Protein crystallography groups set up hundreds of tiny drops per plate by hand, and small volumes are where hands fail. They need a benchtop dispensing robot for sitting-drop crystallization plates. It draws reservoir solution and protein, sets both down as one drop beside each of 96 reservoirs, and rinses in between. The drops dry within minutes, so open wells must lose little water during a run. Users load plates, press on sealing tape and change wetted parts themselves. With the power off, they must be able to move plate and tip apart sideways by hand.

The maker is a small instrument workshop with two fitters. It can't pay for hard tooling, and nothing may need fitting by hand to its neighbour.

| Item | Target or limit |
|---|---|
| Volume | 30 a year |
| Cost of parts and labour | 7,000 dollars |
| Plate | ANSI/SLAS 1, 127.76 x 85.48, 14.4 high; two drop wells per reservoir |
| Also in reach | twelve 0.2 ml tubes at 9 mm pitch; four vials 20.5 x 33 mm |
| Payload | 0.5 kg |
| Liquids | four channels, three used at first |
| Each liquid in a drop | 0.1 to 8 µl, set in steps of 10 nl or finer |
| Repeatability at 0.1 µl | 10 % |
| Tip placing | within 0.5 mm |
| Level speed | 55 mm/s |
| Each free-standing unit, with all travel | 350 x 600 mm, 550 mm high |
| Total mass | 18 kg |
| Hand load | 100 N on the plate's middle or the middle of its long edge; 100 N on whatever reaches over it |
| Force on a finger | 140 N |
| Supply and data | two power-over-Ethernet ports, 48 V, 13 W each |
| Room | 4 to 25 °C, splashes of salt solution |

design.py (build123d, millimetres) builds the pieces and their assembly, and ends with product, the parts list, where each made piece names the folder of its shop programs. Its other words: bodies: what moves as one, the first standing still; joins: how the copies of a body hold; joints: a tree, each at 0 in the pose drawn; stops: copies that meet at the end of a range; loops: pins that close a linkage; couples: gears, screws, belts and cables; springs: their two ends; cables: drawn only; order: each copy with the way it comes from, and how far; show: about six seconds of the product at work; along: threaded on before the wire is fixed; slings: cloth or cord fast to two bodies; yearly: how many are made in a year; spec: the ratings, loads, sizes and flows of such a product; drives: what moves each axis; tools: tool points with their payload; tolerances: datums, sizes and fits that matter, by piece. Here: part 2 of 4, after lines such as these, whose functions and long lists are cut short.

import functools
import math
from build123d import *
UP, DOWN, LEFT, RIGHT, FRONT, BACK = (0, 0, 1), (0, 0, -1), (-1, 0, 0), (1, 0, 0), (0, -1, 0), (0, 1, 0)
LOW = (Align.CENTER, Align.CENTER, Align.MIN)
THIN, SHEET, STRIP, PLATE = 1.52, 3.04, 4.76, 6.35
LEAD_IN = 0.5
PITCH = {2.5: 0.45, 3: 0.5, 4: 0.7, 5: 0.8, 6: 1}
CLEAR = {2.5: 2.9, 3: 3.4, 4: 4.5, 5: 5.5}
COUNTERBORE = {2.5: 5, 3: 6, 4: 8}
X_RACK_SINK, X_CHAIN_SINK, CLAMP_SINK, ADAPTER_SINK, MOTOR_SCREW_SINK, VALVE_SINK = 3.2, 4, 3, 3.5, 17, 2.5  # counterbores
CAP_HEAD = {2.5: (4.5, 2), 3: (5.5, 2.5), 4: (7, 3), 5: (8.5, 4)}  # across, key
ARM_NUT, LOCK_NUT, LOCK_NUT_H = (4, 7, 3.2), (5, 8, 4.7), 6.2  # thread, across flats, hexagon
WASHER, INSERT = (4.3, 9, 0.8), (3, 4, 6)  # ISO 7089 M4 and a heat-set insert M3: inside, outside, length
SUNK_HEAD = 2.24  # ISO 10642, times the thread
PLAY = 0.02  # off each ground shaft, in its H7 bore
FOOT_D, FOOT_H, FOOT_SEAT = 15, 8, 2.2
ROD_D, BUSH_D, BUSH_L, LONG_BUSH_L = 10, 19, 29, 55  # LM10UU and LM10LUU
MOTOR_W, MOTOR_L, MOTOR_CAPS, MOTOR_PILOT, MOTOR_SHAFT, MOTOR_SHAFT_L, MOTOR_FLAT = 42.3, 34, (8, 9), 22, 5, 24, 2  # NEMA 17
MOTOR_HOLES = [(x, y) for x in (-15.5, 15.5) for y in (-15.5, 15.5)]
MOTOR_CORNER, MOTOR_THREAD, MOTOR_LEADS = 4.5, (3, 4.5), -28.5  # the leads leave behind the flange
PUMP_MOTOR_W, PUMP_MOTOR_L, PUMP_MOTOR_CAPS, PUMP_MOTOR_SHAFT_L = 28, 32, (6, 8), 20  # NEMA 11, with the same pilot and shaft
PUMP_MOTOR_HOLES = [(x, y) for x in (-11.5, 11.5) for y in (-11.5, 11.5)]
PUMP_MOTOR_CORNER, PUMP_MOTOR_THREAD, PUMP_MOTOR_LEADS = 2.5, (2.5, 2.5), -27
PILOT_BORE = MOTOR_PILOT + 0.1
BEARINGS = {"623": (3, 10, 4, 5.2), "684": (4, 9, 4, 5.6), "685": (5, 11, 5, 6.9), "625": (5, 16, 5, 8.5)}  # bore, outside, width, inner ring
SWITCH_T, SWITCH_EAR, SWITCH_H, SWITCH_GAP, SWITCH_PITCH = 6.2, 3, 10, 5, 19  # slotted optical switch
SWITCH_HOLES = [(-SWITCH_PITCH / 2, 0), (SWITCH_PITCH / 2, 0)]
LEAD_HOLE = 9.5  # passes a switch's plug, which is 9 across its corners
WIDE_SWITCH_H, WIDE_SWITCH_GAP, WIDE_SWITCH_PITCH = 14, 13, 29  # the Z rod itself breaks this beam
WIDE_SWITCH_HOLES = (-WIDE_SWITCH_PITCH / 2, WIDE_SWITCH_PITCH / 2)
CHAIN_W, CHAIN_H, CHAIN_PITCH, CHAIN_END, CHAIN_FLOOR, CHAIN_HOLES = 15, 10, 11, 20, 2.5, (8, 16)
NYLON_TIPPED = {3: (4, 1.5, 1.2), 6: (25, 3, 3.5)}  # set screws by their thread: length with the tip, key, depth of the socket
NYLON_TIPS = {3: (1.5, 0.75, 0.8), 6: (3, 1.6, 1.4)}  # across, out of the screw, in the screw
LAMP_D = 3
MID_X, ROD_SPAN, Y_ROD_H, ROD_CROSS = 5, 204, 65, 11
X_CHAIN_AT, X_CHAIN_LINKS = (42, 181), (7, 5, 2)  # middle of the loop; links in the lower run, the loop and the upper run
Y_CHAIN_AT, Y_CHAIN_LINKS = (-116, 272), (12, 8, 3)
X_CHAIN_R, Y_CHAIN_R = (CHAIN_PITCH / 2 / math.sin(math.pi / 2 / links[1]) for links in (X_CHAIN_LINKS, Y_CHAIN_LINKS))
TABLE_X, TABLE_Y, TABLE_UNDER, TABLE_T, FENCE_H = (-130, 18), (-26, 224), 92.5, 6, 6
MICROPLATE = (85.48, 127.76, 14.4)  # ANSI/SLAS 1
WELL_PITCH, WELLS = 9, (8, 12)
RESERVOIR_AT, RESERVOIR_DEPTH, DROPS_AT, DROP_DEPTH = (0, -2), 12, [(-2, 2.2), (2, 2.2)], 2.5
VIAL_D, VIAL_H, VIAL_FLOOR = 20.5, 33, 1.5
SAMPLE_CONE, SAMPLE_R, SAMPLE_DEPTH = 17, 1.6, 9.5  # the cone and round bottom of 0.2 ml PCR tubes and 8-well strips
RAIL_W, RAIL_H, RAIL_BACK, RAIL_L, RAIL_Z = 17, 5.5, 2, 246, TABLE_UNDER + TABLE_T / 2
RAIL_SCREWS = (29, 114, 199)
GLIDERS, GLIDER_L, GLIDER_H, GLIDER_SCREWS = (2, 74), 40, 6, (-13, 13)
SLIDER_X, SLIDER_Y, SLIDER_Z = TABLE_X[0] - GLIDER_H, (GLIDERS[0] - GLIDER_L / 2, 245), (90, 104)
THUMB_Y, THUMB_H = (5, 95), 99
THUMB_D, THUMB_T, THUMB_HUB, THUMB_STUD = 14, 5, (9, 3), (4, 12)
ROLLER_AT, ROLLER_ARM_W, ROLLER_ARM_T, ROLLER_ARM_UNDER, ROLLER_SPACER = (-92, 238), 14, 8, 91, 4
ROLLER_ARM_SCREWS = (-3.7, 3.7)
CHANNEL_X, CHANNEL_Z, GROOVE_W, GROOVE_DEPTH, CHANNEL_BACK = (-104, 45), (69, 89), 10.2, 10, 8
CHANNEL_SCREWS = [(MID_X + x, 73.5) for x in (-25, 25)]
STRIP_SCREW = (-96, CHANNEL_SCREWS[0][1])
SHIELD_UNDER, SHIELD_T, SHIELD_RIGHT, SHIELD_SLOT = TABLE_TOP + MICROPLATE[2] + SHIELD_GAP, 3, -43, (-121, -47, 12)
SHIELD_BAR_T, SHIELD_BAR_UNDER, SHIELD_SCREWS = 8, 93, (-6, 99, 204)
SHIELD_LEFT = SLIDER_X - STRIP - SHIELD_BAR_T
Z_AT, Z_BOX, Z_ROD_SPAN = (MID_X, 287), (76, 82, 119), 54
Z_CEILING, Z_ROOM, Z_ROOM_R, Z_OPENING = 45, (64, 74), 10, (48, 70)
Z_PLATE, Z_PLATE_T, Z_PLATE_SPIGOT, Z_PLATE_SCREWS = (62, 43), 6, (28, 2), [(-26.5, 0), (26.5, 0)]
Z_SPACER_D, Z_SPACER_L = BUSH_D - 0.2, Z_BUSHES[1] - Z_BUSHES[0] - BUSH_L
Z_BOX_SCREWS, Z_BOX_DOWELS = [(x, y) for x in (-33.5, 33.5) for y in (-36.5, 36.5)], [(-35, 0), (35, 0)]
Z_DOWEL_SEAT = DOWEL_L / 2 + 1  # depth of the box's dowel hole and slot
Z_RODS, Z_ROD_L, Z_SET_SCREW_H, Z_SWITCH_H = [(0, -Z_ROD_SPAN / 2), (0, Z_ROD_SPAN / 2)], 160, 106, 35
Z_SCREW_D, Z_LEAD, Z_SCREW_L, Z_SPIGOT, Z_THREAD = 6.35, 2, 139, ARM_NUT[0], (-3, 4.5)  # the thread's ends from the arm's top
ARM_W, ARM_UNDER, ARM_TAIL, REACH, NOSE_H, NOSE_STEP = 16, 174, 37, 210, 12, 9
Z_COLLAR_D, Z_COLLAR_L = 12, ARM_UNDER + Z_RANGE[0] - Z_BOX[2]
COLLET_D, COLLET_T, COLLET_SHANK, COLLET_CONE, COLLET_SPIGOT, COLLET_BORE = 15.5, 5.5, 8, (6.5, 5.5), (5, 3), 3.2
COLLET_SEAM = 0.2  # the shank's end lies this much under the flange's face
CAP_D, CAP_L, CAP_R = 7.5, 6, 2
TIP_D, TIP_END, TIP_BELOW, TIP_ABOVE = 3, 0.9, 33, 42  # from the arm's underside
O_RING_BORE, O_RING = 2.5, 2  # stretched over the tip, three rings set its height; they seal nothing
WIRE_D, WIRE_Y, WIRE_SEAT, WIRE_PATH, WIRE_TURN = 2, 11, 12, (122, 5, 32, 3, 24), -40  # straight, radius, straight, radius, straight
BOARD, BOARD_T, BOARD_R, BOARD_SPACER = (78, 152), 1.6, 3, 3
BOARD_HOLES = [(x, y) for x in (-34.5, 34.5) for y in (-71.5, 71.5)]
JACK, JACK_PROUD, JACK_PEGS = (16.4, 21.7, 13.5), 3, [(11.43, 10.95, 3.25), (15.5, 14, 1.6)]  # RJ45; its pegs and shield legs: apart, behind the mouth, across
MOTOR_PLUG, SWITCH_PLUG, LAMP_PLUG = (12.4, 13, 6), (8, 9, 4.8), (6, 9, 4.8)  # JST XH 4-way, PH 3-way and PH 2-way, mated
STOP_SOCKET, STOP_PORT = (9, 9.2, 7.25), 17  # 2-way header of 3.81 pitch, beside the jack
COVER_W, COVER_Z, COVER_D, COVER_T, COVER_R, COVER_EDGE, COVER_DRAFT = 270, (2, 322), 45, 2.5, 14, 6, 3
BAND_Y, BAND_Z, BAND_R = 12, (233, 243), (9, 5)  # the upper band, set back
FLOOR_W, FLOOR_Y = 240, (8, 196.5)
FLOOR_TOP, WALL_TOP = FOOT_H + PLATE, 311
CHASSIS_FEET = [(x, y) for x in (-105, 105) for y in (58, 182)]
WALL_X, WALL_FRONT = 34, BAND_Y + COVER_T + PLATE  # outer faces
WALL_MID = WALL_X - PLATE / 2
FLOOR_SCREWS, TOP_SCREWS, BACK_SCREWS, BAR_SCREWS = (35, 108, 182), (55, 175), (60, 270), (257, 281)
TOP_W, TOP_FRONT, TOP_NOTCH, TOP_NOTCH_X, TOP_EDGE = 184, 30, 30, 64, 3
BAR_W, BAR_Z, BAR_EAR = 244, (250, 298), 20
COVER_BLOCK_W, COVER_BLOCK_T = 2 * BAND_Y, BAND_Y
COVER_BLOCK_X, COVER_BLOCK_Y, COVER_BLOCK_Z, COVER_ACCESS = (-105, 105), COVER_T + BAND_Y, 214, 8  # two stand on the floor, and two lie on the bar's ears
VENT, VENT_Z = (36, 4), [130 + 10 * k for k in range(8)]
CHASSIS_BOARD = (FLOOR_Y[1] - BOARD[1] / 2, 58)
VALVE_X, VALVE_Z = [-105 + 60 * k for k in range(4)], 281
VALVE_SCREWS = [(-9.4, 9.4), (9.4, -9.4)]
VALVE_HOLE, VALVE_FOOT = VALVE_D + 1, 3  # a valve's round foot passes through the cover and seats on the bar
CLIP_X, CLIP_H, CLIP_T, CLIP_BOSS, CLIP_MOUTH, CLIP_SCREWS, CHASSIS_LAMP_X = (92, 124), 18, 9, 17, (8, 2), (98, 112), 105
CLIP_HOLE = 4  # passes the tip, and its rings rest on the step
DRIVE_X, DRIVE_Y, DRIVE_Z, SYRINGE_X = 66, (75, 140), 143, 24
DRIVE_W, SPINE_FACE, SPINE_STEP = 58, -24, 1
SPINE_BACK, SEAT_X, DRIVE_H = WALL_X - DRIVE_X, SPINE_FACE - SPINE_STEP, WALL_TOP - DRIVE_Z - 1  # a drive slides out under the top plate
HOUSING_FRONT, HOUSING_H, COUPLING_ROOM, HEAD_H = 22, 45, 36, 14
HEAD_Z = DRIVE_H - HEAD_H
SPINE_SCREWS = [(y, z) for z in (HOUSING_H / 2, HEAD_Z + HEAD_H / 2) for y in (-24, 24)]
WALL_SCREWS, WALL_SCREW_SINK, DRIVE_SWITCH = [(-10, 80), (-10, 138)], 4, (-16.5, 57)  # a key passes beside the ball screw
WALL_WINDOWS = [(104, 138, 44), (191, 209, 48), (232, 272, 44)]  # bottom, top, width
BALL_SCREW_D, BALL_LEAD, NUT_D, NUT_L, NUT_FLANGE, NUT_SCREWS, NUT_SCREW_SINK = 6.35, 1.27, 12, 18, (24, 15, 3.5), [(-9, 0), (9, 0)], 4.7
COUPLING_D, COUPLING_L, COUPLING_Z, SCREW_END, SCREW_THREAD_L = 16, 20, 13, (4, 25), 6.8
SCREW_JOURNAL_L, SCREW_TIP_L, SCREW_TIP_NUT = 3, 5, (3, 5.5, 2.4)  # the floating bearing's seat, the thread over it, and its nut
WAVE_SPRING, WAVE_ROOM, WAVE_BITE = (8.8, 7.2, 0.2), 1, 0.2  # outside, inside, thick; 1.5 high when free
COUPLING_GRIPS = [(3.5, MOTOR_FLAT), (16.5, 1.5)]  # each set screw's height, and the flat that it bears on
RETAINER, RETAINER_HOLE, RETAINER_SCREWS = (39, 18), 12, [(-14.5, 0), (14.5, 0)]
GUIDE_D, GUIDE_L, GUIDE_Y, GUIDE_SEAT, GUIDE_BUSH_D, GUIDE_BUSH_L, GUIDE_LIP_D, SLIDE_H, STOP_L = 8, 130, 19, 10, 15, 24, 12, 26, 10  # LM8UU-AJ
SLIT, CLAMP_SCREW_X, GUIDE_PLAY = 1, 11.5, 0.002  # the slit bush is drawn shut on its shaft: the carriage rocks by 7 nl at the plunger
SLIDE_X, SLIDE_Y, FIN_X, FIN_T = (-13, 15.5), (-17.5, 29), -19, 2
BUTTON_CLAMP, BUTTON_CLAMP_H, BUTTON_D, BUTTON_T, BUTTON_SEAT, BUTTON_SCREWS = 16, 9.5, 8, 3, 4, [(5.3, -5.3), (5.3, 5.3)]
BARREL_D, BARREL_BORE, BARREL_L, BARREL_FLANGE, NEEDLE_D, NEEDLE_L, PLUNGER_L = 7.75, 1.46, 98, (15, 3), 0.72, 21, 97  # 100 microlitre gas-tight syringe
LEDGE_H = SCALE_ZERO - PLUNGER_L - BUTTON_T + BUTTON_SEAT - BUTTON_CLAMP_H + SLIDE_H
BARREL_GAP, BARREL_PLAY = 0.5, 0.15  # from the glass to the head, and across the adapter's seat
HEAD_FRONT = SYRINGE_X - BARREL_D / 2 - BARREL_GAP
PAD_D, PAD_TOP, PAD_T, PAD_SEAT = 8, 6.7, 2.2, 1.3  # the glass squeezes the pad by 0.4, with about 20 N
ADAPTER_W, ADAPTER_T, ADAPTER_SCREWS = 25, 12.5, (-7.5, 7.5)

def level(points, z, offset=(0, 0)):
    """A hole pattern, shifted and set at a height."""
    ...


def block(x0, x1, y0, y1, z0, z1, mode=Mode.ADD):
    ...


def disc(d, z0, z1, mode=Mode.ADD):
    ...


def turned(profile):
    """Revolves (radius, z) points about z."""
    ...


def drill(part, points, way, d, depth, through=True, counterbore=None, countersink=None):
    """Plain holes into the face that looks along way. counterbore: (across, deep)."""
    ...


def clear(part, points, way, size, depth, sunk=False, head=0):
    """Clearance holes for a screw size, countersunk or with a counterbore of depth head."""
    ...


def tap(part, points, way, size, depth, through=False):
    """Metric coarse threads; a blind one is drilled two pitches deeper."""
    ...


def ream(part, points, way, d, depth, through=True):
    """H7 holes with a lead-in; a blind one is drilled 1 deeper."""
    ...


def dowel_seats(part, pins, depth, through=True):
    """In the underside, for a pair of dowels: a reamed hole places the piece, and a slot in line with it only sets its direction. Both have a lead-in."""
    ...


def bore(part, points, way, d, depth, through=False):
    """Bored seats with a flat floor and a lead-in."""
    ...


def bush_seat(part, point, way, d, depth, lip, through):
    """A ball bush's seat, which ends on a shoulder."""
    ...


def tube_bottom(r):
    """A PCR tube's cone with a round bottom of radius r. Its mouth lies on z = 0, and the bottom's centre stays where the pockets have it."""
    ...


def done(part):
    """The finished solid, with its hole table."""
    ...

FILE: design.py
# ---------------------------------------------------------------- plate loader: evaporation shield

def make_slider():
    """Lies in the y-z plane, its inner face at x = 0, heights from the rail's middle."""
    with BuildPart() as part:
        with BuildSketch(Plane.YZ):
            with Locations((sum(SLIDER_Y) / 2, sum(SLIDER_Z) / 2 - RAIL_Z)):
                RectangleRounded(SLIDER_Y[1] - SLIDER_Y[0], SLIDER_Z[1] - SLIDER_Z[0], 1.5)
        extrude(amount=-STRIP)
        clear(part, [(-STRIP, glider + y, 0) for glider in GLIDERS for y in GLIDER_SCREWS], LEFT, 3, STRIP, sunk=True)
        clear(part, [(-STRIP, ROLLER_AT[1] + y, ROLLER_ARM_UNDER + ROLLER_ARM_T / 2 - RAIL_Z) for y in ROLLER_ARM_SCREWS], LEFT, 3, STRIP)
        tap(part, [(-STRIP, y, THUMB_H - RAIL_Z) for y in THUMB_Y], LEFT, THUMB_STUD[0], STRIP, through=True)
    return done(part)


def make_roller_arm():
    """Reaches behind the table to the channel. Origin under the roller's screw."""
    root = SLIDER_X - ROLLER_AT[0]
    with BuildPart() as part:
        with BuildSketch():
            Circle(ROLLER_ARM_W / 2)
            Rectangle(-root, ROLLER_ARM_W, align=(Align.MAX, Align.CENTER))
        extrude(amount=ROLLER_ARM_T)
        tap(part, [(0, 0, ROLLER_ARM_T)], UP, 3, ROLLER_ARM_T, through=True)
        tap(part, [(root, y, ROLLER_ARM_T / 2) for y in ROLLER_ARM_SCREWS], LEFT, 3, 8.5)
    return done(part)


def make_channel():
    """With its strip, it holds the shield still in y while the plate slides under it. Origin under the groove's middle, at x = 0 of the loader."""
    height, front = CHANNEL_Z[1] - CHANNEL_Z[0], -GROOVE_W / 2
    with BuildPart() as part:
        block(*CHANNEL_X, front, CHANNEL_BACK, 0, height)
        block(*CHANNEL_X, front, -front, height - GROOVE_DEPTH, height, Mode.SUBTRACT)
        clear(part, [(x, front, z - CHANNEL_Z[0]) for x, z in CHANNEL_SCREWS], FRONT, 3, CHANNEL_BACK - front)
        tap(part, [(STRIP_SCREW[0], front, STRIP_SCREW[1] - CHANNEL_Z[0])], FRONT, 3, 6)
    return done(part)


def make_channel_strip():
    """The groove's front wall. It lies flat: y is the height over the deck."""
    with BuildPart() as part:
        with BuildSketch():
            with Locations((sum(CHANNEL_X) / 2, sum(CHANNEL_Z) / 2)):
                RectangleRounded(CHANNEL_X[1] - CHANNEL_X[0], CHANNEL_Z[1] - CHANNEL_Z[0], 1)
            with Locations(STRIP_SCREW, *CHANNEL_SCREWS):
                Circle(CLEAR[3] / 2, mode=Mode.SUBTRACT)
        extrude(amount=SHEET)
    return done(part)


def make_shield_bar():
    """The ends of its two open slots rest on the knobs' studs, and set the shield's height. Origin on top of its outer face, at y = 0."""
    height, slot = SHIELD_UNDER - SHIELD_BAR_UNDER, CLEAR[THUMB_STUD[0]] + 0.5
    with BuildPart() as part:
        block(0, SHIELD_BAR_T, *TABLE_Y, -height, 0)
        with BuildSketch(Plane.YZ):
            with Locations(*[(y, -height) for y in THUMB_Y]):
                SlotOverall(2 * (THUMB_H + THUMB_STUD[0] / 2 - SHIELD_BAR_UNDER), slot, rotation=90)
        extrude(amount=SHIELD_BAR_T, mode=Mode.SUBTRACT)
        tap(part, [(SHIELD_BAR_T / 2, y, 0) for y in SHIELD_SCREWS], UP, 3, 6.5)
    return done(part)


def make_shield():
    """The tip works through the slot. Origin under its left edge, at y = 0."""
    width, (left, right, slot) = SHIELD_RIGHT - SHIELD_LEFT, SHIELD_SLOT
    with BuildPart() as part:
        with BuildSketch():
            with Locations((width / 2, sum(TABLE_Y) / 2)):
                RectangleRounded(width, TABLE_Y[1] - TABLE_Y[0], 1.5)
            with Locations(((left + right) / 2 - SHIELD_LEFT, Z_AT[1] - REACH)):
                RectangleRounded(right - left, slot, 3, mode=Mode.SUBTRACT)
            with Locations(*[(SHIELD_BAR_T / 2, y) for y in SHIELD_SCREWS]):
                Circle(CLEAR[3] / 2, mode=Mode.SUBTRACT)
        extrude(amount=SHIELD_T)
    return done(part)


# ---------------------------------------------------------------- plate loader: Z unit

def make_z_box():
    """Origin on the deck under the lead screw. The motor's plate hangs from the ceiling of the room inside."""
    depth, top = Z_BOX[1] / 2, Z_BOX[2]
    with BuildPart() as part:
        Box(*Z_BOX, align=LOW)
        with BuildSketch():
            RectangleRounded(*Z_ROOM, Z_ROOM_R)
        extrude(amount=Z_CEILING, mode=Mode.SUBTRACT)
        bore(part, [(0, 0, Z_CEILING)], DOWN, Z_PLATE_SPIGOT[0], Z_PLATE_SPIGOT[1] + 0.5)
        tap(part, level(Z_PLATE_SCREWS, Z_CEILING), DOWN, 5, 9)
        tap(part, level(Z_BOX_SCREWS, 0), DOWN, 4, 10)
        dowel_seats(part, Z_BOX_DOWELS, Z_DOWEL_SEAT, through=False)
        for side in (-1, 1):
            tap(part, [(0, side * depth, Z_SET_SCREW_H)], (0, side, 0), 3, depth - (Z_ROD_SPAN + BUSH_D) / 2 + 1, through=True)
        tap(part, [(x - MID_X, -depth, z) for x, z in CHANNEL_SCREWS], FRONT, 3, 10)
        tap(part, [(x, depth, Z_SWITCH_H) for x in WIDE_SWITCH_HOLES], BACK, 3, depth - Z_ROOM[1] / 2, through=True)
        drill(part, [(x, -depth, Z_SWITCH_H) for x in WIDE_SWITCH_HOLES], FRONT, COUNTERBORE[3], depth - Z_ROOM[1] / 2)  # a driver reaches the switch's screws
        drill(part, [(0, 0, top)], UP, Z_SCREW_D + 1.65, top - Z_CEILING)
        ream(part, level(Z_RODS, top), UP, BUSH_D, top - Z_CEILING)
    return done(part)


def make_z_motor_plate():
    """Screwed to the motor's flange, on which the origin lies, and then into the box. The lower bushes stand on its edges."""
    across, high = Z_PLATE_SPIGOT
    with BuildPart() as part:
        with BuildSketch():
            RectangleRounded(*Z_PLATE, 3)
        extrude(amount=Z_PLATE_T)
        disc(across - 2 * PLAY, Z_PLATE_T, Z_PLATE_T + high)
        bore(part, [(0, 0, 0)], DOWN, PILOT_BORE, Z_PLATE_T + high, through=True)
        clear(part, level(MOTOR_HOLES, Z_PLATE_T), UP, 3, Z_PLATE_T, sunk=True)
        clear(part, level(Z_PLATE_SCREWS, 0), DOWN, 5, Z_PLATE_T)
    return done(part)


def make_bush_spacer():
    """Lies between the two bushes of a Z rod."""
    with BuildPart() as part:
        disc(Z_SPACER_D, 0, Z_SPACER_L)
        chamfer(part.edges().filter_by(GeomType.CIRCLE), LEAD_IN)
        disc(ROD_D + 2, 0, Z_SPACER_L, Mode.SUBTRACT)
    return done(part)


def make_arm():
    """Origin on the underside, on the lead screw."""
    r = ARM_W / 2
    with BuildPart() as part:
        with BuildSketch():
            with Locations((0, -REACH)):
                Circle(r)
                Rectangle(ARM_W, REACH + ARM_TAIL, align=(Align.CENTER, Align.MIN))
            with Locations((0, 0.4 - REACH - r)):
                Rectangle(ARM_W, 1, align=(Align.CENTER, Align.MAX), mode=Mode.SUBTRACT)  # a flat for the set screw
        extrude(amount=ARM_W)
        block(-r, r, -REACH - r, NOSE_STEP - REACH, NOSE_H, ARM_W, Mode.SUBTRACT)
        for y, d in [*((y, ROD_D) for x, y in Z_RODS), (0, Z_SPIGOT)]:
            tap(part, [(-r, y, r)], LEFT, 3, r - d / 2 + 1, through=True)
        tap(part, [(-r, WIRE_Y, r)], LEFT, 3, r + 0.5)
        tap(part, [(0, 0.4 - REACH - r, NOSE_H / 2)], FRONT, 3, r - COLLET_SHANK / 2 + 0.6, through=True)
        ream(part, level(Z_RODS, ARM_W), UP, ROD_D, ARM_W)
        drill(part, [(0, 0, ARM_W)], UP, Z_SPIGOT + 0.1, ARM_W, countersink=Z_SPIGOT + 1)
        ream(part, [(0, -REACH, NOSE_H)], UP, COLLET_SHANK, NOSE_H)
        drill(part, [(0, WIRE_Y, ARM_W)], UP, WIRE_D + 0.1, WIRE_SEAT, through=False)
    return done(part)


def make_screw_collar():
    """Sits on the lead screw's shoulder under the arm, and is the arm's lower stop: the arm stays 1 over the vials."""
    with BuildPart() as part:
        disc(Z_COLLAR_D, 0, Z_COLLAR_L)
        chamfer(part.edges().filter_by(GeomType.CIRCLE), LEAD_IN)
        disc(Z_SPIGOT + 0.1, 0, Z_COLLAR_L, Mode.SUBTRACT)
    return done(part)


def collet_profile():
    """The flange bears at z = 0."""
    shank, cone, spigot = (COLLET_SHANK - PLAY) / 2, -NOSE_H - COLLET_CONE[1], COLLET_SPIGOT[0] / 2 + PLAY
    end = cone - COLLET_SPIGOT[1]
    return [(COLLET_BORE / 2, end), (spigot - 0.3, end), (spigot, end + 0.3), (spigot, cone), (COLLET_CONE[0] / 2, cone), (shank, -NOSE_H), (shank, 0),
            (COLLET_D / 2, 0), (COLLET_D / 2, COLLET_T - LEAD_IN), (COLLET_D / 2 - LEAD_IN, COLLET_T),
            (COLLET_SHANK / 2, COLLET_T), (COLLET_SHANK / 2, COLLET_T - COLLET_SEAM), (COLLET_BORE / 2, COLLET_T - COLLET_SEAM)]


def make_collet():
    with BuildPart() as part:
        turned(collet_profile())
    return done(part)


def make_nose_cap():
    """Pressed on the collet's knurled spigot, it guides the tip. Origin on its upper face."""
    with BuildPart() as part:
        disc(CAP_D, -CAP_L, 0)
        fillet(part.edges().group_by(Axis.Z)[0], CAP_R)
        disc(COLLET_SPIGOT[0], -COLLET_SPIGOT[1] - 0.5, 0, Mode.SUBTRACT)
        disc(COLLET_BORE, -CAP_L, 0, Mode.SUBTRACT)
    return done(part)


def make_guide_loop():
    """Stands in the arm; the tubes lie in its eye. It is spring wire: a knock bends its end 25 aside before it takes a set."""
    stem, outer, down, inner, up = WIRE_PATH
    with BuildPart() as part:
        with BuildLine(Plane.XZ) as path:
            Line((0, 0), (0, stem))
            JernArc((0, stem), (0, 1), outer, 180)
            Line((-2 * outer, stem), (-2 * outer, stem - down))
            JernArc((-2 * outer, stem - down), (0, -1), inner, 180)
            Line((2 * (inner - outer), stem - down), (2 * (inner - outer), stem - down + up))
        with BuildSketch():
            Circle(WIRE_D / 2)
        sweep(path=path.line)
    return done(part)


def make_driver_board():
    with BuildPart() as part:
        with BuildSketch():
            RectangleRounded(*BOARD, BOARD_R)
            with Locations(*BOARD_HOLES):
                Circle(1.6, mode=Mode.SUBTRACT)
            for apart, behind, d in JACK_PEGS:
                with Locations((0, BOARD[1] / 2 + JACK_PROUD - behind)), GridLocations(apart, 1, 2, 1):
                    Circle(d / 2, mode=Mode.SUBTRACT)
        extrude(amount=BOARD_T)
    return done(part)


# ---------------------------------------------------------------- pump chassis: frame and cover

def cover_form(inset):
    """The cover's outside, or with inset its inside. It lies on its open back: y is the height, z points to the viewer."""
    low, high = BAND_Z
    slant = math.atan2(BAND_Y, high - low)
    shift = inset * math.tan(slant / 2)
    with BuildPart() as form:
        with BuildSketch(Plane.XY.offset(-COVER_D)):
            with Locations((0, sum(COVER_Z) / 2)):
                RectangleRounded(COVER_W - 2 * inset, COVER_Z[1] - COVER_Z[0] - 2 * inset, COVER_R - inset)
        extrude(amount=COVER_D + 1, taper=COVER_DRAFT)
        with BuildSketch(Plane.YZ) as front:
            Polygon((0, -inset), (low - shift, -inset), (high - shift, -BAND_Y - inset), (2 * high, -BAND_Y - inset), (2 * high, 5), (0, 5), align=None)
            fillet(front.vertices().sort_by_distance((low - shift, -inset, 0))[0], BAND_R[0] - inset)
            fillet(front.vertices().sort_by_distance((high - shift, -BAND_Y - inset, 0))[0], BAND_R[1] + inset)
        extrude(amount=COVER_W, both=True, mode=Mode.SUBTRACT)
        on_front = lambda e: e.bounding_box().min.Z > 1 - COVER_D and not (e.bounding_box().size.X > COVER_W / 2 and 20 < e.center().Y < COVER_Z[1] - 20)
        fillet(form.edges().filter_by(on_front), COVER_EDGE - inset)
    return form.part


def make_cover():
    """It hangs on four blocks of its own, and passes over the valves."""
    with BuildPart() as part:
        add(cover_form(0))
        add(cover_form(COVER_T), mode=Mode.SUBTRACT)
        drill(part, [(x, VALVE_Z, -BAND_Y) for x in VALVE_X], UP, VALVE_HOLE, COVER_T)
        drill(part, [(x, VALVE_Z, -BAND_Y) for x in (*CLIP_SCREWS, CHASSIS_LAMP_X)], UP, 4, COVER_T)
        drill(part, [(x, COVER_Z[0], -COVER_BLOCK_Y) for x in COVER_BLOCK_X], FRONT, COVER_ACCESS, 2 * COVER_T)  # the lower screws go in from underneath
    return done(part)


def make_cover_block():
    """Cemented into the cover. Origin on the face that bears on the frame, where its insert lies flush."""
    with BuildPart() as part:
        block(-COVER_BLOCK_W / 2, COVER_BLOCK_W / 2, -COVER_BLOCK_W / 2, COVER_BLOCK_W / 2, -COVER_BLOCK_T, 0)
        drill(part, [(0, 0, 0)], UP, INSERT[1], INSERT[2] + 2, through=False)
    return done(part)


def make_valve_bar():
    """Carries the valves, and on two ears the cover. It lies as the cover does, its front at z = 0."""
    with BuildPart() as part:
        with BuildSketch():
            with Locations((0, sum(BAR_Z) / 2)):
                RectangleRounded(BAR_W, BAR_Z[1] - BAR_Z[0], 5)
            with Locations(*[(x, (COVER_BLOCK_Z + VALVE_Z) / 2) for x in COVER_BLOCK_X]):
                SlotCenterToCenter(VALVE_Z - COVER_BLOCK_Z, BAR_EAR, rotation=90)
        extrude(amount=-PLATE)
        tap(part, [(x + u, VALVE_Z + v, 0) for x in VALVE_X for u, v in VALVE_SCREWS], UP, 2.5, PLATE, through=True)
        clear(part, [(x, COVER_BLOCK_Z, -PLATE) for x in COVER_BLOCK_X], DOWN, 3, PLATE, sunk=True)
        clear(part, [(x, z, 0) for x in (-WALL_MID, WALL_MID) for z in BAR_SCREWS], UP, 3, PLATE, sunk=True)
        clear(part, [(x, VALVE_Z, 0) for x in CLIP_SCREWS], UP, 2.5, PLATE)
        drill(part, [(CHASSIS_LAMP_X, VALVE_Z, 0)], UP, LAMP_D + 0.1, PLATE)
    return done(part)


def make_floor():
    with BuildPart() as part:
        with BuildSketch():
            with Locations((0, sum(FLOOR_Y) / 2)):
                RectangleRounded(FLOOR_W, FLOOR_Y[1] - FLOOR_Y[0], 5)
        extrude(amount=PLATE)
        clear(part, [(x, y, PLATE) for x in (-WALL_MID, WALL_MID) for y in FLOOR_SCREWS], UP, 3, PLATE)
        tap(part, level(CHASSIS_FEET, PLATE), UP, 3, PLATE, through=True)
        clear(part, [(x, COVER_BLOCK_Y, 0) for x in COVER_BLOCK_X], DOWN, 3, PLATE, sunk=True)
    return done(part)


def wall(side):
    """Carries two syringe drives. It lies flat: x is the chassis's depth, y its height. side: -1 left, 1 right."""
    back, board_screws = FLOOR_Y[1], level([(y, x) for x, y in BOARD_HOLES], PLATE / 2, CHASSIS_BOARD)
    with BuildPart() as part:
        with BuildSketch():
            Polygon((WALL_FRONT, FLOOR_TOP), (back, FLOOR_TOP), (back, WALL_TOP), (WALL_FRONT, WALL_TOP), align=None)
            for low, high, width in WALL_WINDOWS:
                with Locations(*[(y, (low + high) / 2) for y in DRIVE_Y]):
                    RectangleRounded(width, high - low, 6, mode=Mode.SUBTRACT)
            with Locations((CHASSIS_BOARD[0] - 5, CHASSIS_BOARD[1])):
                RectangleRounded(BOARD[1] - 40, BOARD[0] - 18, 6, mode=Mode.SUBTRACT)  # a hand reaches the plugs
        extrude(amount=PLATE / 2, both=True)
        tap(part, [(row + side * y, DRIVE_Z + z, PLATE / 2) for row in DRIVE_Y for y, z in WALL_SCREWS], UP, 4, PLATE, through=True)
        if side > 0:
            tap(part, board_screws, UP, 3, PLATE, through=True)
        else:
            drill(part, board_screws, UP, COUNTERBORE[3], PLATE)  # a driver reaches the board's screws in the other wall
        tap(part, [(y, FLOOR_TOP, 0) for y in FLOOR_SCREWS], FRONT, 3, 7)
        tap(part, [(y, WALL_TOP, 0) for y in TOP_SCREWS], BACK, 3, 7)
        tap(part, [(WALL_FRONT, z, 0) for z in BAR_SCREWS], LEFT, 3, 7)
        tap(part, [(back, z, 0) for z in BACK_SCREWS], RIGHT, 3, 7.5)
    return done(part)


def make_left_wall():
    return wall(-1)


def make_right_wall():
    return wall(1)


def make_top_plate():
    """The syringes rise through its four notches."""
    with BuildPart() as part:
        with BuildSketch() as outline:
            with Locations((0, (TOP_FRONT + FLOOR_Y[1]) / 2)):
                RectangleRounded(TOP_W, FLOOR_Y[1] - TOP_FRONT, 10)
            with Locations(*[(x, y) for x in (-TOP_W / 2, TOP_W / 2) for y in DRIVE_Y]):
                RectangleRounded(TOP_W - 2 * TOP_NOTCH_X, TOP_NOTCH, 12, mode=Mode.SUBTRACT)
            fillet(outline.vertices().filter_by(lambda v: abs(v.X) > TOP_W / 2 - 0.1 and min(abs(v.Y - y) for y in DRIVE_Y) < TOP_NOTCH * 0.6), 5)
        extrude(amount=PLATE)
        fillet(part.edges().group_by(Axis.Z)[-1], TOP_EDGE)
        clear(part, [(x, y, PLATE) for x in (-WALL_MID, WALL_MID) for y in TOP_SCREWS], UP, 3, PLATE, sunk=True)
    return done(part)


def make_back_plate():
    """It lies as the cover does, its inner face at z = 0."""
    board_top = WALL_X - PLATE - BOARD_SPACER - BOARD_T
    with BuildPart() as part:
        with BuildSketch():
            with Locations((0, (FOOT_H + WALL_TOP) / 2)):
                RectangleRounded(FLOOR_W, WALL_TOP - FOOT_H, 12)
            for port, (width, depth, height) in ((0, JACK), (STOP_PORT, STOP_SOCKET)):
                with Locations((board_top - height / 2, CHASSIS_BOARD[1] + port)):
                    RectangleRounded(height + 1.5, width + 1.5, 0.8, mode=Mode.SUBTRACT)
            with Locations(*[(0, z) for z in VENT_Z]):
                SlotOverall(*VENT, mode=Mode.SUBTRACT)
            with Locations(*[(x, z) for x in (-WALL_MID, WALL_MID) for z in BACK_SCREWS]):
                Circle(CLEAR[3] / 2, mode=Mode.SUBTRACT)
        extrude(amount=-THIN)
    return done(part)


def make_parking_clip():
    """Parks the tip; the status lamp shines through it. Origin on the cover, behind the ring, at mid height."""
    left, ring = CLIP_X[0] - CLIP_X[1], CLIP_BOSS / 2
    with BuildPart() as part:
        with BuildSketch() as outline:
            Polygon((left, -CLIP_T), (0, -CLIP_T), (0, 0), (left, 0), align=None)
            with Locations((0, -ring)):
                Circle(ring)
            fillet(outline.vertices().sort_by_distance((-ring, -CLIP_T, 0))[0], 3.5)
        extrude(amount=CLIP_H / 2, both=True)
        drill(part, [(0, -ring, CLIP_H / 2)], UP, CLIP_HOLE, CLIP_H, counterbore=CLIP_MOUTH)
        tap(part, [(x - CLIP_X[1], 0, 0) for x in CLIP_SCREWS], BACK, 2.5, 6)
        drill(part, [(CHASSIS_LAMP_X - CLIP_X[1], 0, 0)], BACK, 4, CLIP_T - 1.5, through=False)  # leaves a skin that glows
    return done(part)

# ---------------------------------------------------------------- pump chassis: syringe drive

def make_spine():
    """Its two shoulders locate the bearing block and the head."""
    with BuildPart() as part:
        block(SPINE_BACK, SEAT_X, -DRIVE_W / 2, DRIVE_W / 2, 0, DRIVE_H)
        block(SEAT_X, SPINE_FACE, -DRIVE_W / 2, DRIVE_W / 2, HOUSING_H, HEAD_Z)
        clear(part, [(SPINE_BACK, y, z) for y, z in SPINE_SCREWS], LEFT, 4, SEAT_X - SPINE_BACK, sunk=True)
        clear(part, [(SPINE_FACE, y, z) for y, z in WALL_SCREWS], RIGHT, 4, SPINE_FACE - SPINE_BACK, head=WALL_SCREW_SINK)
        tap(part, [(SPINE_FACE, DRIVE_SWITCH[0] + y, DRIVE_SWITCH[1]) for y, _ in SWITCH_HOLES], RIGHT, 3, SPINE_FACE - SPINE_BACK, through=True)
        drill(part, [(SPINE_FACE, *DRIVE_SWITCH)], RIGHT, LEAD_HOLE, SPINE_FACE - SPINE_BACK)
    return done(part)


def make_bearing_block():
    """Takes the motor from below, and the screw's fixed bearing and the guide shaft from above."""
    outside, width = BEARINGS["625"][1:3]
    with BuildPart() as part:
        block(SEAT_X, HOUSING_FRONT, -DRIVE_W / 2, DRIVE_W / 2, 0, HOUSING_H)
        drill(part, [(HOUSING_FRONT, 0, COUPLING_Z + COUPLING_L / 2)], RIGHT, COUPLING_D + 2, HOUSING_FRONT - 5)  # a key reaches the coupling
        tap(part, [(SEAT_X, y, z) for y, z in SPINE_SCREWS[:2]], LEFT, 4, 10.5)
        bore(part, [(0, 0, 0)], DOWN, PILOT_BORE, COUPLING_ROOM)
        drill(part, level(PUMP_MOTOR_HOLES, HOUSING_H), UP, COUNTERBORE[2.5], MOTOR_SCREW_SINK, through=False)
        clear(part, level(PUMP_MOTOR_HOLES, 0), DOWN, 2.5, HOUSING_H - MOTOR_SCREW_SINK)
        drill(part, [(0, 0, HOUSING_H)], UP, RETAINER_HOLE, HOUSING_H - COUPLING_ROOM)
        bore(part, [(0, 0, HOUSING_H)], UP, outside, width)
        tap(part, level(RETAINER_SCREWS, HOUSING_H), UP, 3, 6)
        ream(part, [(0, GUIDE_Y, HOUSING_H)], UP, GUIDE_D, GUIDE_SEAT, through=False)
    return done(part)


def make_bearing_retainer():
    with BuildPart() as part:
        with BuildSketch():
            RectangleRounded(*RETAINER, 6)
            Circle(RETAINER_HOLE / 2, mode=Mode.SUBTRACT)
            with Locations(*RETAINER_SCREWS):
                Circle(CLEAR[3] / 2, mode=Mode.SUBTRACT)
        extrude(amount=SHEET)
    return done(part)


def make_drive_head():
    """Holds the screw's floating bearing, with room for its spring, and the guide shaft; a pad in its front presses the barrel into the adapter."""
    outside, width = BEARINGS["684"][1:3]
    with BuildPart() as part:
        block(SEAT_X, HEAD_FRONT, -DRIVE_W / 2, DRIVE_W / 2, 0, HEAD_H)
        tap(part, [(SEAT_X, y, z - HEAD_Z) for y, z in SPINE_SCREWS[2:]], LEFT, 4, 10.5)
        tap(part, [(HEAD_FRONT, y, HEAD_H / 2) for y in ADAPTER_SCREWS], RIGHT, 3, 8.5)
        drill(part, [(HEAD_FRONT, 0, HEAD_H / 2)], RIGHT, PAD_D + 0.4, PAD_SEAT, through=False)
        tap(part, [(0, DRIVE_W / 2, HEAD_H / 2)], BACK, 3, DRIVE_W / 2 - GUIDE_Y - GUIDE_D / 2 + 1, through=True)
        drill(part, [(0, 0, 0)], DOWN, 7, HEAD_H)
        bore(part, [(0, 0, 0)], DOWN, outside, width + WAVE_ROOM)
        ream(part, [(0, GUIDE_Y, 0)], DOWN, GUIDE_D, HEAD_H)
    return done(part)


def make_plunger_carriage():
    """Origin where the ball nut's flange seats. The fin at the back breaks the index switch's beam, and a screw across the slit closes the guide bush."""
    (back, front), (near, far), nose, half = SLIDE_X, SLIDE_Y, SYRINGE_X + BUTTON_CLAMP / 2, BUTTON_CLAMP / 2
    with BuildPart() as part:
        with BuildSketch() as outline:
            Polygon((FIN_X, near), (front, near), (front, -half), (nose, -half), (nose, half), (front, half), (front, far), (back, far), (back, near + FIN_T), (FIN_X, near + FIN_T), align=None)
            fillet([outline.vertices().sort_by_distance((*corner, 0))[0] for corner in ((front, -half), (front, half), (back, near + FIN_T))], 3.5)
        extrude(amount=SLIDE_H)
        block(front, nose, near, far, LEDGE_H, SLIDE_H, Mode.SUBTRACT)
        drill(part, [(0, 0, 0)], DOWN, 8, SLIDE_H)
        bore(part, [(0, 0, 0)], DOWN, NUT_D, NUT_L - 3)
        bush_seat(part, (0, GUIDE_Y, 0), DOWN, GUIDE_BUSH_D, GUIDE_BUSH_L, GUIDE_LIP_D, SLIDE_H)
        clear(part, level(NUT_SCREWS, SLIDE_H), UP, 2.5, SLIDE_H, head=NUT_SCREW_SINK)
        clear(part, level(BUTTON_SCREWS, 0, (SYRINGE_X, 0)), DOWN, 2.5, LEDGE_H)
        tap(part, [(CLAMP_SCREW_X, far, GUIDE_BUSH_L / 2)], BACK, 3, 18)
        clear(part, [(CLAMP_SCREW_X, far, GUIDE_BUSH_L / 2)], BACK, 3, far - GUIDE_Y - SLIT / 2, head=CLAMP_SINK)
        block(0, front, GUIDE_Y - SLIT / 2, GUIDE_Y + SLIT / 2, 0, SLIDE_H, Mode.SUBTRACT)
    return done(part)


def make_button_clamp():
    with BuildPart() as part:
        Box(BUTTON_CLAMP, BUTTON_CLAMP, BUTTON_CLAMP_H, align=LOW)
        tap(part, [(BUTTON_CLAMP / 2, 0, BUTTON_CLAMP_H - BUTTON_SEAT + 1.5)], RIGHT, 3, (BUTTON_CLAMP - BUTTON_D) / 2 + 1, through=True)
        drill(part, [(0, 0, BUTTON_CLAMP_H)], UP, BUTTON_D + 0.1, BUTTON_SEAT, through=False)
        tap(part, level(BUTTON_SCREWS, BUTTON_CLAMP_H), UP, 2.5, BUTTON_CLAMP_H, through=True)
    return done(part)


def make_barrel_adapter():
    """Origin on the barrel's axis. Its screws draw it down on the head, so that only the pad loads the glass; the barrel's flange lies under it."""
    inner = HEAD_FRONT - SYRINGE_X
    with BuildPart() as part:
        block(inner, inner + ADAPTER_T, -ADAPTER_W / 2, ADAPTER_W / 2, 0, HEAD_H)
        with BuildSketch():
            with Locations((inner, 0)):
                SlotOverall(2 * (BARREL_D + BARREL_GAP), BARREL_D + BARREL_PLAY)
        extrude(amount=HEAD_H, mode=Mode.SUBTRACT)
        clear(part, [(inner + ADAPTER_T, y, HEAD_H / 2) for y in ADAPTER_SCREWS], RIGHT, 3, ADAPTER_T, head=ADAPTER_SINK)
    return done(part)


# ---------------------------------------------------------------- bought parts

def key_socket(across, top, depth):
    with BuildSketch(Plane.XY.offset(top)) as hexagon:
        RegularPolygon(across / 2, 6, major_radius=False)
    extrude(hexagon.sketch, amount=-depth, mode=Mode.SUBTRACT)


def shank(d, length):
    return [(0, -length), (0.38 * d, -length), (d / 2, 0.12 * d - length)]


@functools.cache
def make_cap_screw(d, length):
    """ISO 4762"""
    across, key = CAP_HEAD[d]
    with BuildPart() as part:
        turned([*shank(d, length), (d / 2, 0), (across / 2, 0), (across / 2, 0.9 * d), (0.45 * across, d), (0, d)])
        key_socket(key, d, 0.55 * d)
    return part.part


@functools.cache
def make_button_screw(d, length):
    """ISO 7380"""
    with BuildPart() as part:
        turned([*shank(d, length), (d / 2, 0), (0.95 * d, 0), (0.95 * d, 0.08 * d), (0.86 * d, 0.22 * d), (0.66 * d, 0.42 * d), (0.4 * d, 0.55 * d), (0, 0.55 * d)])
        key_socket(CAP_HEAD[d][1] - 0.5, 0.55 * d, 0.35 * d)
    return part.part


@functools.cache
def make_sunk_screw(d, length):
    """ISO 10642"""
    with BuildPart() as part:
        turned([*shank(d, length), (d / 2, (1 - SUNK_HEAD) * d / 2), (SUNK_HEAD * d / 2, 0), (0, 0)])
        key_socket(CAP_HEAD[d][1] - 0.5, 0, 0.44 * d)
    return part.part


@functools.cache
def make_set_screw(length):
    """ISO 4026, M3"""
    with BuildPart() as part:
        turned([*shank(3, length), (1.5, 0), (0, 0)])
        key_socket(1.5, 0, 0.39 * length)
    return part.part


def make_set_screw_nylon_screw(d):
    """The end of its tip lies on z = 0."""
    (length, key, socket), (across, out, inside) = NYLON_TIPPED[d], NYLON_TIPS[d]
    with BuildPart() as part:
        disc(d, out, length)
        chamfer(part.edges().filter_by(GeomType.CIRCLE), 0.6 * PITCH[d])
        disc(across, out, out + inside, Mode.SUBTRACT)
        key_socket(key, length, socket)
    return part.part


def make_set_screw_nylon_tip(d):
    across, out, inside = NYLON_TIPS[d]
    with BuildPart() as part:
        disc(across, 0, out + inside)
        chamfer(part.edges().sort_by(Axis.Z)[0], 0.08 * across)
    return part.part


def make_insert():
    inside, outside, length = INSERT
    with BuildPart() as part:
        disc(outside, -length, 0)
        disc(inside, -length, 0, Mode.SUBTRACT)
    return part.part


@functools.cache
def make_rod(d, length):
    """Ground shafts and dowels, from z = 0."""
    with BuildPart() as part:
        disc(d, 0, length)
        chamfer(part.edges().filter_by(GeomType.CIRCLE), min(0.1 * d, LEAD_IN))
    return part.part


@functools.cache
def make_sleeve(inside, outside, length):
    with BuildPart() as part:
        disc(outside, 0, length)
        disc(inside, 0, length, Mode.SUBTRACT)
    return part.part


@functools.cache
def make_nut(d, flats, t):
    """ISO 4032 and ISO 4035"""
    r = flats / 2
    with BuildPart() as part:
        with BuildSketch():
            RegularPolygon(r, 6, major_radius=False)
        extrude(amount=t)
        with BuildSketch(Plane.XZ):
            Polygon((d / 2, 0), (r, 0), (1.17 * r, 0.14 * r), (1.17 * r, t - 0.14 * r), (r, t), (d / 2, t), align=None)
        revolve(axis=Axis.Z, mode=Mode.INTERSECT)
    return part.part


@functools.cache
def make_lock_nut():
    """ISO 7040, with a nylon insert"""
    d, flats, t = LOCK_NUT
    with BuildPart() as part:
        add(make_nut(*LOCK_NUT))
        turned([(d / 2, t), (0.47 * flats, t), (0.4 * flats, LOCK_NUT_H), (d / 2, LOCK_NUT_H)])
    return part.part


def make_inner_ring(name):
    inside, outside, width, ring = BEARINGS[name]
    return make_sleeve(inside, ring, width)


@functools.cache
def make_outer_ring(name):
    inside, outside, width, ring = BEARINGS[name]
    with BuildPart() as part:
        disc(outside, 0, width)
        chamfer(part.edges().filter_by(GeomType.CIRCLE), 0.15)
        disc(ring + 0.1, 0, width, Mode.SUBTRACT)
        disc(ring + 0.55 * (outside - ring), 0, 0.3, Mode.SUBTRACT)
        disc(ring + 0.55 * (outside - ring), width - 0.3, width, Mode.SUBTRACT)
    return part.part


@functools.cache
def make_ball_bush(shaft, outside, length, slit=False):
    with BuildPart() as part:
        disc(outside - PLAY / 2, 0, length)
        chamfer(part.edges().filter_by(GeomType.CIRCLE), 0.02 * outside)
        disc(0.6 * outside + 0.4 * shaft, 0, 0.5, Mode.SUBTRACT)  # the seals lie a little inside the sleeve
        disc(0.6 * outside + 0.4 * shaft, length - 0.5, length, Mode.SUBTRACT)
        disc(shaft - PLAY + GUIDE_PLAY if slit else shaft + PLAY, 0, length, Mode.SUBTRACT)
        if slit:
            block(-SLIT / 2, SLIT / 2, -outside, 0, 0, length, Mode.SUBTRACT)
    return part.part


def make_foot():
    with BuildPart() as part:
        turned([(1.65, 0), (1.65, -FOOT_SEAT), (3.4, -FOOT_SEAT), (3.4, -FOOT_H), (5.5, -FOOT_H), (6.3, 0.8 - FOOT_H), (FOOT_D / 2, 0)])
    return part.part


def make_barrel_pad():
    """A self-adhesive rubber bumper; it sticks on z = 0."""
    with BuildPart() as part:
        turned([(0, 0), (PAD_D / 2, 0), (PAD_TOP / 2, -PAD_T), (0, -PAD_T)])
    return part.part


def motor_slice(top, tall, width=MOTOR_W, corner=MOTOR_CORNER):
    with BuildSketch(Plane.XY.offset(top)) as square:
        Rectangle(width, width)
        chamfer(square.vertices(), corner)
    extrude(square.sketch, amount=-tall)


def motor_caps(shaft_hole, through):
    """The flange lies on z = 0, the leads leave at -y."""
    with BuildPart() as part:
        motor_slice(0, MOTOR_CAPS[0])
        motor_slice(MOTOR_CAPS[1] - MOTOR_L, MOTOR_CAPS[1])
        disc(MOTOR_PILOT, 0, 2)
        disc(shaft_hole, -MOTOR_L if through else 1 - MOTOR_CAPS[0], 2, Mode.SUBTRACT)
        block(-3.2, 3.2, -MOTOR_W / 2, 2 - MOTOR_W / 2, MOTOR_LEADS - 2, MOTOR_LEADS + 2, Mode.SUBTRACT)
        with Locations(*MOTOR_HOLES):
            disc(MOTOR_THREAD[0], -MOTOR_THREAD[1], 0, Mode.SUBTRACT)
    return part.part


def make_motor_caps():
    return motor_caps(MOTOR_SHAFT + 0.2, False)


def make_motor_stator():
    with BuildPart() as part:
        motor_slice(-MOTOR_CAPS[0], MOTOR_L - sum(MOTOR_CAPS))
    return part.part


def d_shaft(cap, length):
    with BuildPart() as part:
        disc(MOTOR_SHAFT - PLAY, 1.2 - cap, length)
        chamfer(part.edges().group_by(Axis.Z)[-1], 0.3)
        block(-3, 3, MOTOR_FLAT, 3, length - 15, length, Mode.SUBTRACT)
    return part.part


def make_motor_shaft():
    return d_shaft(MOTOR_CAPS[0], MOTOR_SHAFT_L)


def make_syringe_motor_caps():
    """The flange lies on z = 0, the leads leave at -y."""
    front, rear = PUMP_MOTOR_CAPS
    with BuildPart() as part:
        motor_slice(0, front, PUMP_MOTOR_W, PUMP_MOTOR_CORNER)
        motor_slice(rear - PUMP_MOTOR_L, rear, PUMP_MOTOR_W, PUMP_MOTOR_CORNER)
        disc(MOTOR_PILOT, 0, 2)
        disc(MOTOR_SHAFT + 0.2, 1 - front, 2, Mode.SUBTRACT)
        block(-2.8, 2.8, -PUMP_MOTOR_W / 2, 2 - PUMP_MOTOR_W / 2, PUMP_MOTOR_LEADS - 2, PUMP_MOTOR_LEADS + 2, Mode.SUBTRACT)
        with Locations(*PUMP_MOTOR_HOLES):
            disc(PUMP_MOTOR_THREAD[0], -PUMP_MOTOR_THREAD[1], 0, Mode.SUBTRACT)
    return part.part


def make_syringe_motor_stator():
    with BuildPart() as part:
        motor_slice(-PUMP_MOTOR_CAPS[0], PUMP_MOTOR_L - sum(PUMP_MOTOR_CAPS), PUMP_MOTOR_W, PUMP_MOTOR_CORNER)
    return part.part


def make_syringe_motor_shaft():
    return d_shaft(PUMP_MOTOR_CAPS[0], PUMP_MOTOR_SHAFT_L)


def make_z_motor_caps():
    return motor_caps(12.2, True)


def make_z_motor_stator():
    with BuildPart() as part:
        motor_slice(-MOTOR_CAPS[0], MOTOR_L - sum(MOTOR_CAPS))
        disc(22.2, -MOTOR_L, 0, Mode.SUBTRACT)
    return part.part


def make_z_rotor():
    """Hollow, with the nut in it."""
    with BuildPart() as part:
        disc(12.1, 1 - MOTOR_L, 1)
        disc(22, MOTOR_CAPS[1] - MOTOR_L + 0.1, -MOTOR_CAPS[0] - 0.1)
        disc(Z_SCREW_D + 0.1, -MOTOR_L, 2, Mode.SUBTRACT)
    return part.part


def make_z_screw():
    """Origin on the shoulder under its spigot."""
    with BuildPart() as part:
        disc(Z_SCREW_D, -Z_SCREW_L, 0)
        disc(Z_SPIGOT, 0, Z_COLLAR_L + ARM_W + Z_THREAD[1])
        chamfer(part.edges().group_by(Axis.Z)[0] + part.edges().group_by(Axis.Z)[-1], 0.4)
    return part.part


def slotted_switch(gap, height, pitch):
    """It stands on z = 0, with its ears along x; the vane passes along y."""
    with BuildPart() as part:
        with BuildSketch():
            SlotCenterToCenter(pitch, SWITCH_T)
            with Locations((-pitch / 2, 0), (pitch / 2, 0)):
                Circle(1.6, mode=Mode.SUBTRACT)
        extrude(amount=SWITCH_EAR)
        for side in (-1, 1):
            block(side * gap / 2, side * (gap / 2 + 3.8), -SWITCH_T / 2, SWITCH_T / 2, SWITCH_EAR, height)
    return part.part


def make_index_switch():
    return slotted_switch(SWITCH_GAP, SWITCH_H, SWITCH_PITCH)


def make_wide_switch():
    return slotted_switch(WIDE_SWITCH_GAP, WIDE_SWITCH_H, WIDE_SWITCH_PITCH)


def chain_pins(links, radius):
    """The chain's pins in its plane, from the lower run's end round the loop; the lower run's underside is at 0."""
    lower, loop, upper = links
    turn = [math.pi * k / loop for k in range(loop + 1)]
    return ([(-CHAIN_PITCH * k, CHAIN_H / 2) for k in range(lower, 0, -1)] + [(radius * math.sin(a), CHAIN_H / 2 + radius * (1 - math.cos(a))) for a in turn]
            + [(-CHAIN_PITCH * k, CHAIN_H / 2 + 2 * radius) for k in range(1, upper + 1)])


def cable_chain(links, radius, upper_on_ledge):
    """A bought chain as it lies, the loop toward +x. Both end brackets have plain holes; one that lies on a ledge is countersunk."""
    pins, cheek, bar = chain_pins(links, radius), 1.1, 1.2
    ends = [(pins[0][0] - CHAIN_END, pins[0][1]), (pins[-1][0] - CHAIN_END, pins[-1][1])]
    spans = list(zip([ends[0], *pins], [*pins, ends[1]]))
    middle = lambda a, b: Location(((a[0] + b[0]) / 2, (a[1] + b[1]) / 2), math.degrees(math.atan2(b[1] - a[1], b[0] - a[0])))
    top = ends[1][1] + CHAIN_H / 2
    floors = [(ends[0], 0, False), (ends[1], top - CHAIN_H if upper_on_ledge else top - CHAIN_FLOOR, upper_on_ledge)]
    with BuildPart() as part:
        for odd in (0, 1):  # outer and inner cheeks take turns
            for side in (-1, 1):
                with BuildSketch(Plane.XZ.offset(side * (CHAIN_W / 2 - odd * cheek))):
                    for a, b in spans[odd::2]:
                        with Locations(middle(a, b)):
                            SlotCenterToCenter(math.dist(a, b), CHAIN_H - 0.2)
                extrude(amount=-side * cheek)
        with BuildSketch(Plane.XZ):
            for a, b in spans[1:-1]:
                with Locations(middle(a, b)), Locations((0, (CHAIN_H - bar) / 2), (0, (bar - CHAIN_H) / 2)):
                    Rectangle(4, bar)
        extrude(amount=CHAIN_W / 2 - 0.5, both=True)
        for (x, _), z, sunk in floors:
            block(x, x + CHAIN_END - 4, 0.5 - CHAIN_W / 2, CHAIN_W / 2 - 0.5, z, z + CHAIN_FLOOR)
            with Locations(*[(x + CHAIN_END - s, 0, z + CHAIN_FLOOR) for s in CHAIN_HOLES]):
                disc(CLEAR[3], -CHAIN_FLOOR, 0, Mode.SUBTRACT)
                if sunk:
                    Cone(0, SUNK_HEAD * 1.5, SUNK_HEAD * 1.5, align=(Align.CENTER, Align.CENTER, Align.MAX), mode=Mode.SUBTRACT)
        for (x, z) in ends:
            block(x - CHAIN_H, x, -CHAIN_W, CHAIN_W, z - CHAIN_H / 2, z + CHAIN_H / 2, Mode.SUBTRACT)
    return part.part


def make_x_chain():
    return cable_chain(X_CHAIN_LINKS, X_CHAIN_R, False)


def make_y_chain():
    return cable_chain(Y_CHAIN_LINKS, Y_CHAIN_R, True)


def make_shield_rail():
    """Its back lies on x = 0, and it runs along y."""
    start = sum(TABLE_Y) / 2 - RAIL_L / 2
    with BuildPart() as part:
        block(-RAIL_H, 0, start, start + RAIL_L, -RAIL_W / 2, RAIL_W / 2)
        block(1 - RAIL_H, -RAIL_BACK, start, start + RAIL_L, -7, 7, Mode.SUBTRACT)
        block(-RAIL_H, -RAIL_BACK, start, start + RAIL_L, -5, 5, Mode.SUBTRACT)
        clear(part, [(-RAIL_BACK, y, 0) for y in RAIL_SCREWS], LEFT, 3, RAIL_BACK, sunk=True)
    return part.part


def make_shield_glider():
    with BuildPart() as part:
        block(1.05 - RAIL_H, -RAIL_BACK - 0.05, -GLIDER_L / 2, GLIDER_L / 2, -6.95, 6.95)
        block(-GLIDER_H, -RAIL_BACK - 0.05, -GLIDER_L / 2, GLIDER_L / 2, -4.8, 4.8)
        tap(part, [(-GLIDER_H, y, 0) for y in GLIDER_SCREWS], LEFT, 3, GLIDER_H, through=True)
    return part.part


def make_microplate():
    """96 reservoirs, each with two drop wells beside it."""
    width, length, height = MICROPLATE
    with BuildPart() as part:
        with BuildSketch():
            RectangleRounded(width, length, 3.2)
        extrude(amount=2.4)
        with BuildSketch():
            RectangleRounded(width - 3, length - 3, 2.5)
        extrude(amount=height)
        with BuildSketch(Plane.XY.offset(height)):
            with GridLocations(WELL_PITCH, WELL_PITCH, *WELLS), Locations(RESERVOIR_AT):
                Rectangle(7.8, 3.8)
        extrude(amount=-RESERVOIR_DEPTH, mode=Mode.SUBTRACT)
        with BuildSketch(Plane.XY.offset(height)):
            with GridLocations(WELL_PITCH, WELL_PITCH, *WELLS), Locations(*DROPS_AT):
                RegularPolygon(1.7, 8, rotation=22.5)
        extrude(amount=-DROP_DEPTH, mode=Mode.SUBTRACT)
    return part.part


def make_vial():
    r = VIAL_D / 2
    with BuildPart() as part:
        turned([(0, 0), (r - 1, 0), (r, 1), (r, 23), (r - 0.6, 25), (r - 2, 26.5), (r - 2, 29.5), (r - 0.8, 30), (r - 0.8, VIAL_H - 0.7), (r - 1.5, VIAL_H),
                (r - 3.2, VIAL_H), (r - 3.2, 26), (r - 1.2, 23), (r - 1.2, 1.5), (0, 1.5)])
    return part.part


def make_sample_strip():
    """Eight low wells under a flange that lies on z = 0."""
    outside, inside = tube_bottom(SAMPLE_R - 0.05), tube_bottom(SAMPLE_R - 0.45)
    with BuildPart() as part:
        Box(8, 8 * WELL_PITCH + 2, 1, align=LOW)
        with GridLocations(1, WELL_PITCH, 1, 8):
            add(outside)
            add(inside, mode=Mode.SUBTRACT)
            disc(inside.bounding_box().size.X + 0.2, 0, 1, Mode.SUBTRACT)
    return part.part


def make_tip():
    """Three bores in one drawn sleeve; heights from the arm's underside."""
    with BuildPart() as part:
        turned([(0, -TIP_BELOW), (TIP_END / 2, -TIP_BELOW), (0.7, -13), (TIP_D / 2, -11), (TIP_D / 2, TIP_ABOVE - 6), (2.2, TIP_ABOVE - 3), (2.2, TIP_ABOVE), (0, TIP_ABOVE)])
        with PolarLocations(0.2, 3):
            disc(0.15, -TIP_BELOW, TIP_ABOVE, Mode.SUBTRACT)
    return part.part


def make_o_ring():
    with BuildPart() as part:
        Torus((O_RING_BORE + O_RING) / 2, O_RING / 2)
    return part.part


def make_lamp():
    """3 mm LED"""
    with BuildPart() as part:
        turned([(0, 0), (1.9, 0), (1.9, 1), (1.5, 1), (1.5, 3.7), (1.3, 4.4), (0.8, 5), (0, 5.2)])
        with Locations((-1.25, 0), (1.25, 0)):
            disc(0.5, -4, 0)
    return part.part


def make_jack():
    """RJ45 with magnetics; its mouth is at y = 0 and faces +y."""
    with BuildPart() as part:
        block(-JACK[0] / 2, JACK[0] / 2, -JACK[1], 0, 0, JACK[2])
        block(-5.9, 5.9, -15, 0, 4.5, 11.5, Mode.SUBTRACT)
        block(-3, 3, -15, 0, 1.5, 4.5, Mode.SUBTRACT)
    return part.part


def make_stop_socket():
    """Its mouth is at y = 0 and faces +y."""
    width, depth, height = STOP_SOCKET
    with BuildPart() as part:
        block(-width / 2, width / 2, -depth, 0, 0, height)
        block(0.7 - width / 2, width / 2 - 0.7, 2.5 - depth, 0, 0.9, height - 0.9, Mode.SUBTRACT)
    return part.part


def board_plug(size):
    """A keyed plug in its side-entry socket; the cable leaves at y = 0, toward -y."""
    width, depth, height = size
    with BuildPart() as part:
        block(-width / 2, width / 2, 2, depth, 0, height)
        block(0.8 - width / 2, width / 2 - 0.8, 0, 2, 0.6, height - 0.8)
    return part.part


def make_motor_plug():
    return board_plug(MOTOR_PLUG)


def make_switch_plug():
    return board_plug(SWITCH_PLUG)


def make_lamp_plug():
    return board_plug(LAMP_PLUG)


def make_ball_screw():
    """Both bearings slip on by hand and are clamped by nuts, so no pressing force goes through their balls."""
    inner = HOUSING_H - BEARINGS["625"][2]
    with BuildPart() as part:
        disc(SCREW_END[0] - PLAY, SCREW_END[1], inner)
        block(COUPLING_GRIPS[1][1], 3, -3, 3, SCREW_END[1], COUPLING_Z + COUPLING_L, Mode.SUBTRACT)
        disc(BEARINGS["625"][0], inner - SCREW_THREAD_L, HOUSING_H)
        disc(BALL_SCREW_D, HOUSING_H, HEAD_Z - 1)
        disc(BEARINGS["684"][3] - 0.2, HEAD_Z - 1, HEAD_Z)
        disc(BEARINGS["684"][0] - PLAY / 2, HEAD_Z, HEAD_Z + SCREW_JOURNAL_L)
        chamfer(part.edges().group_by(Axis.Z)[-1], 0.3)
        disc(SCREW_TIP_NUT[0], HEAD_Z + SCREW_JOURNAL_L, HEAD_Z + SCREW_JOURNAL_L + SCREW_TIP_L)
    return part.part


def make_ball_nut():
    """Its flange seats at z = 0. Oversize balls, which are not drawn, preload it: it has no backlash."""
    length, width, thick = NUT_FLANGE
    with BuildPart() as part:
        with BuildSketch():
            Circle(length / 2)
            Rectangle(length, width, mode=Mode.INTERSECT)
            with Locations(*NUT_SCREWS):
                Circle(2.5 / 2, mode=Mode.SUBTRACT)
        extrude(amount=-thick)
        disc(NUT_D - PLAY, 0, NUT_L - thick)
        disc(BALL_SCREW_D + 0.1, -thick, NUT_L, Mode.SUBTRACT)
    return part.part


def make_wave_spring():
    """Three waves and a gap. It fills WAVE_ROOM from z = 0, and is drawn WAVE_BITE into its upper seat."""
    outside, inside, thick = WAVE_SPRING
    r, rise = (outside + inside) / 4, (WAVE_ROOM + WAVE_BITE - thick) / 2
    with BuildPart() as part:
        for a in range(0, 350, 15):
            with BuildSketch(Plane.XZ.rotated((0, 0, a))):
                with Locations((r, thick / 2 + rise + rise * math.cos(math.radians(3 * a)))):
                    Rectangle((outside - inside) / 2, thick)
        loft(ruled=True)
    return part.part


def make_coupling():
    with BuildPart() as part:
        disc(COUPLING_D, 0, COUPLING_L)
        for k, z in enumerate((7, 8.5, 10, 11.5, 13)):  # the cuts that let it bend
            block((-1) ** k * -4, (-1) ** k * 9, -9, 9, z - 0.25, z + 0.25, Mode.SUBTRACT)
        disc(MOTOR_SHAFT, 0, PUMP_MOTOR_SHAFT_L + 0.5 - COUPLING_Z, Mode.SUBTRACT)
        disc(SCREW_END[0], 0, COUPLING_L, Mode.SUBTRACT)
        tap(part, [(COUPLING_D / 2, 0, z) for z, flat in COUPLING_GRIPS], RIGHT, 3, COUPLING_D / 2 - 1, through=True)
    return part.part
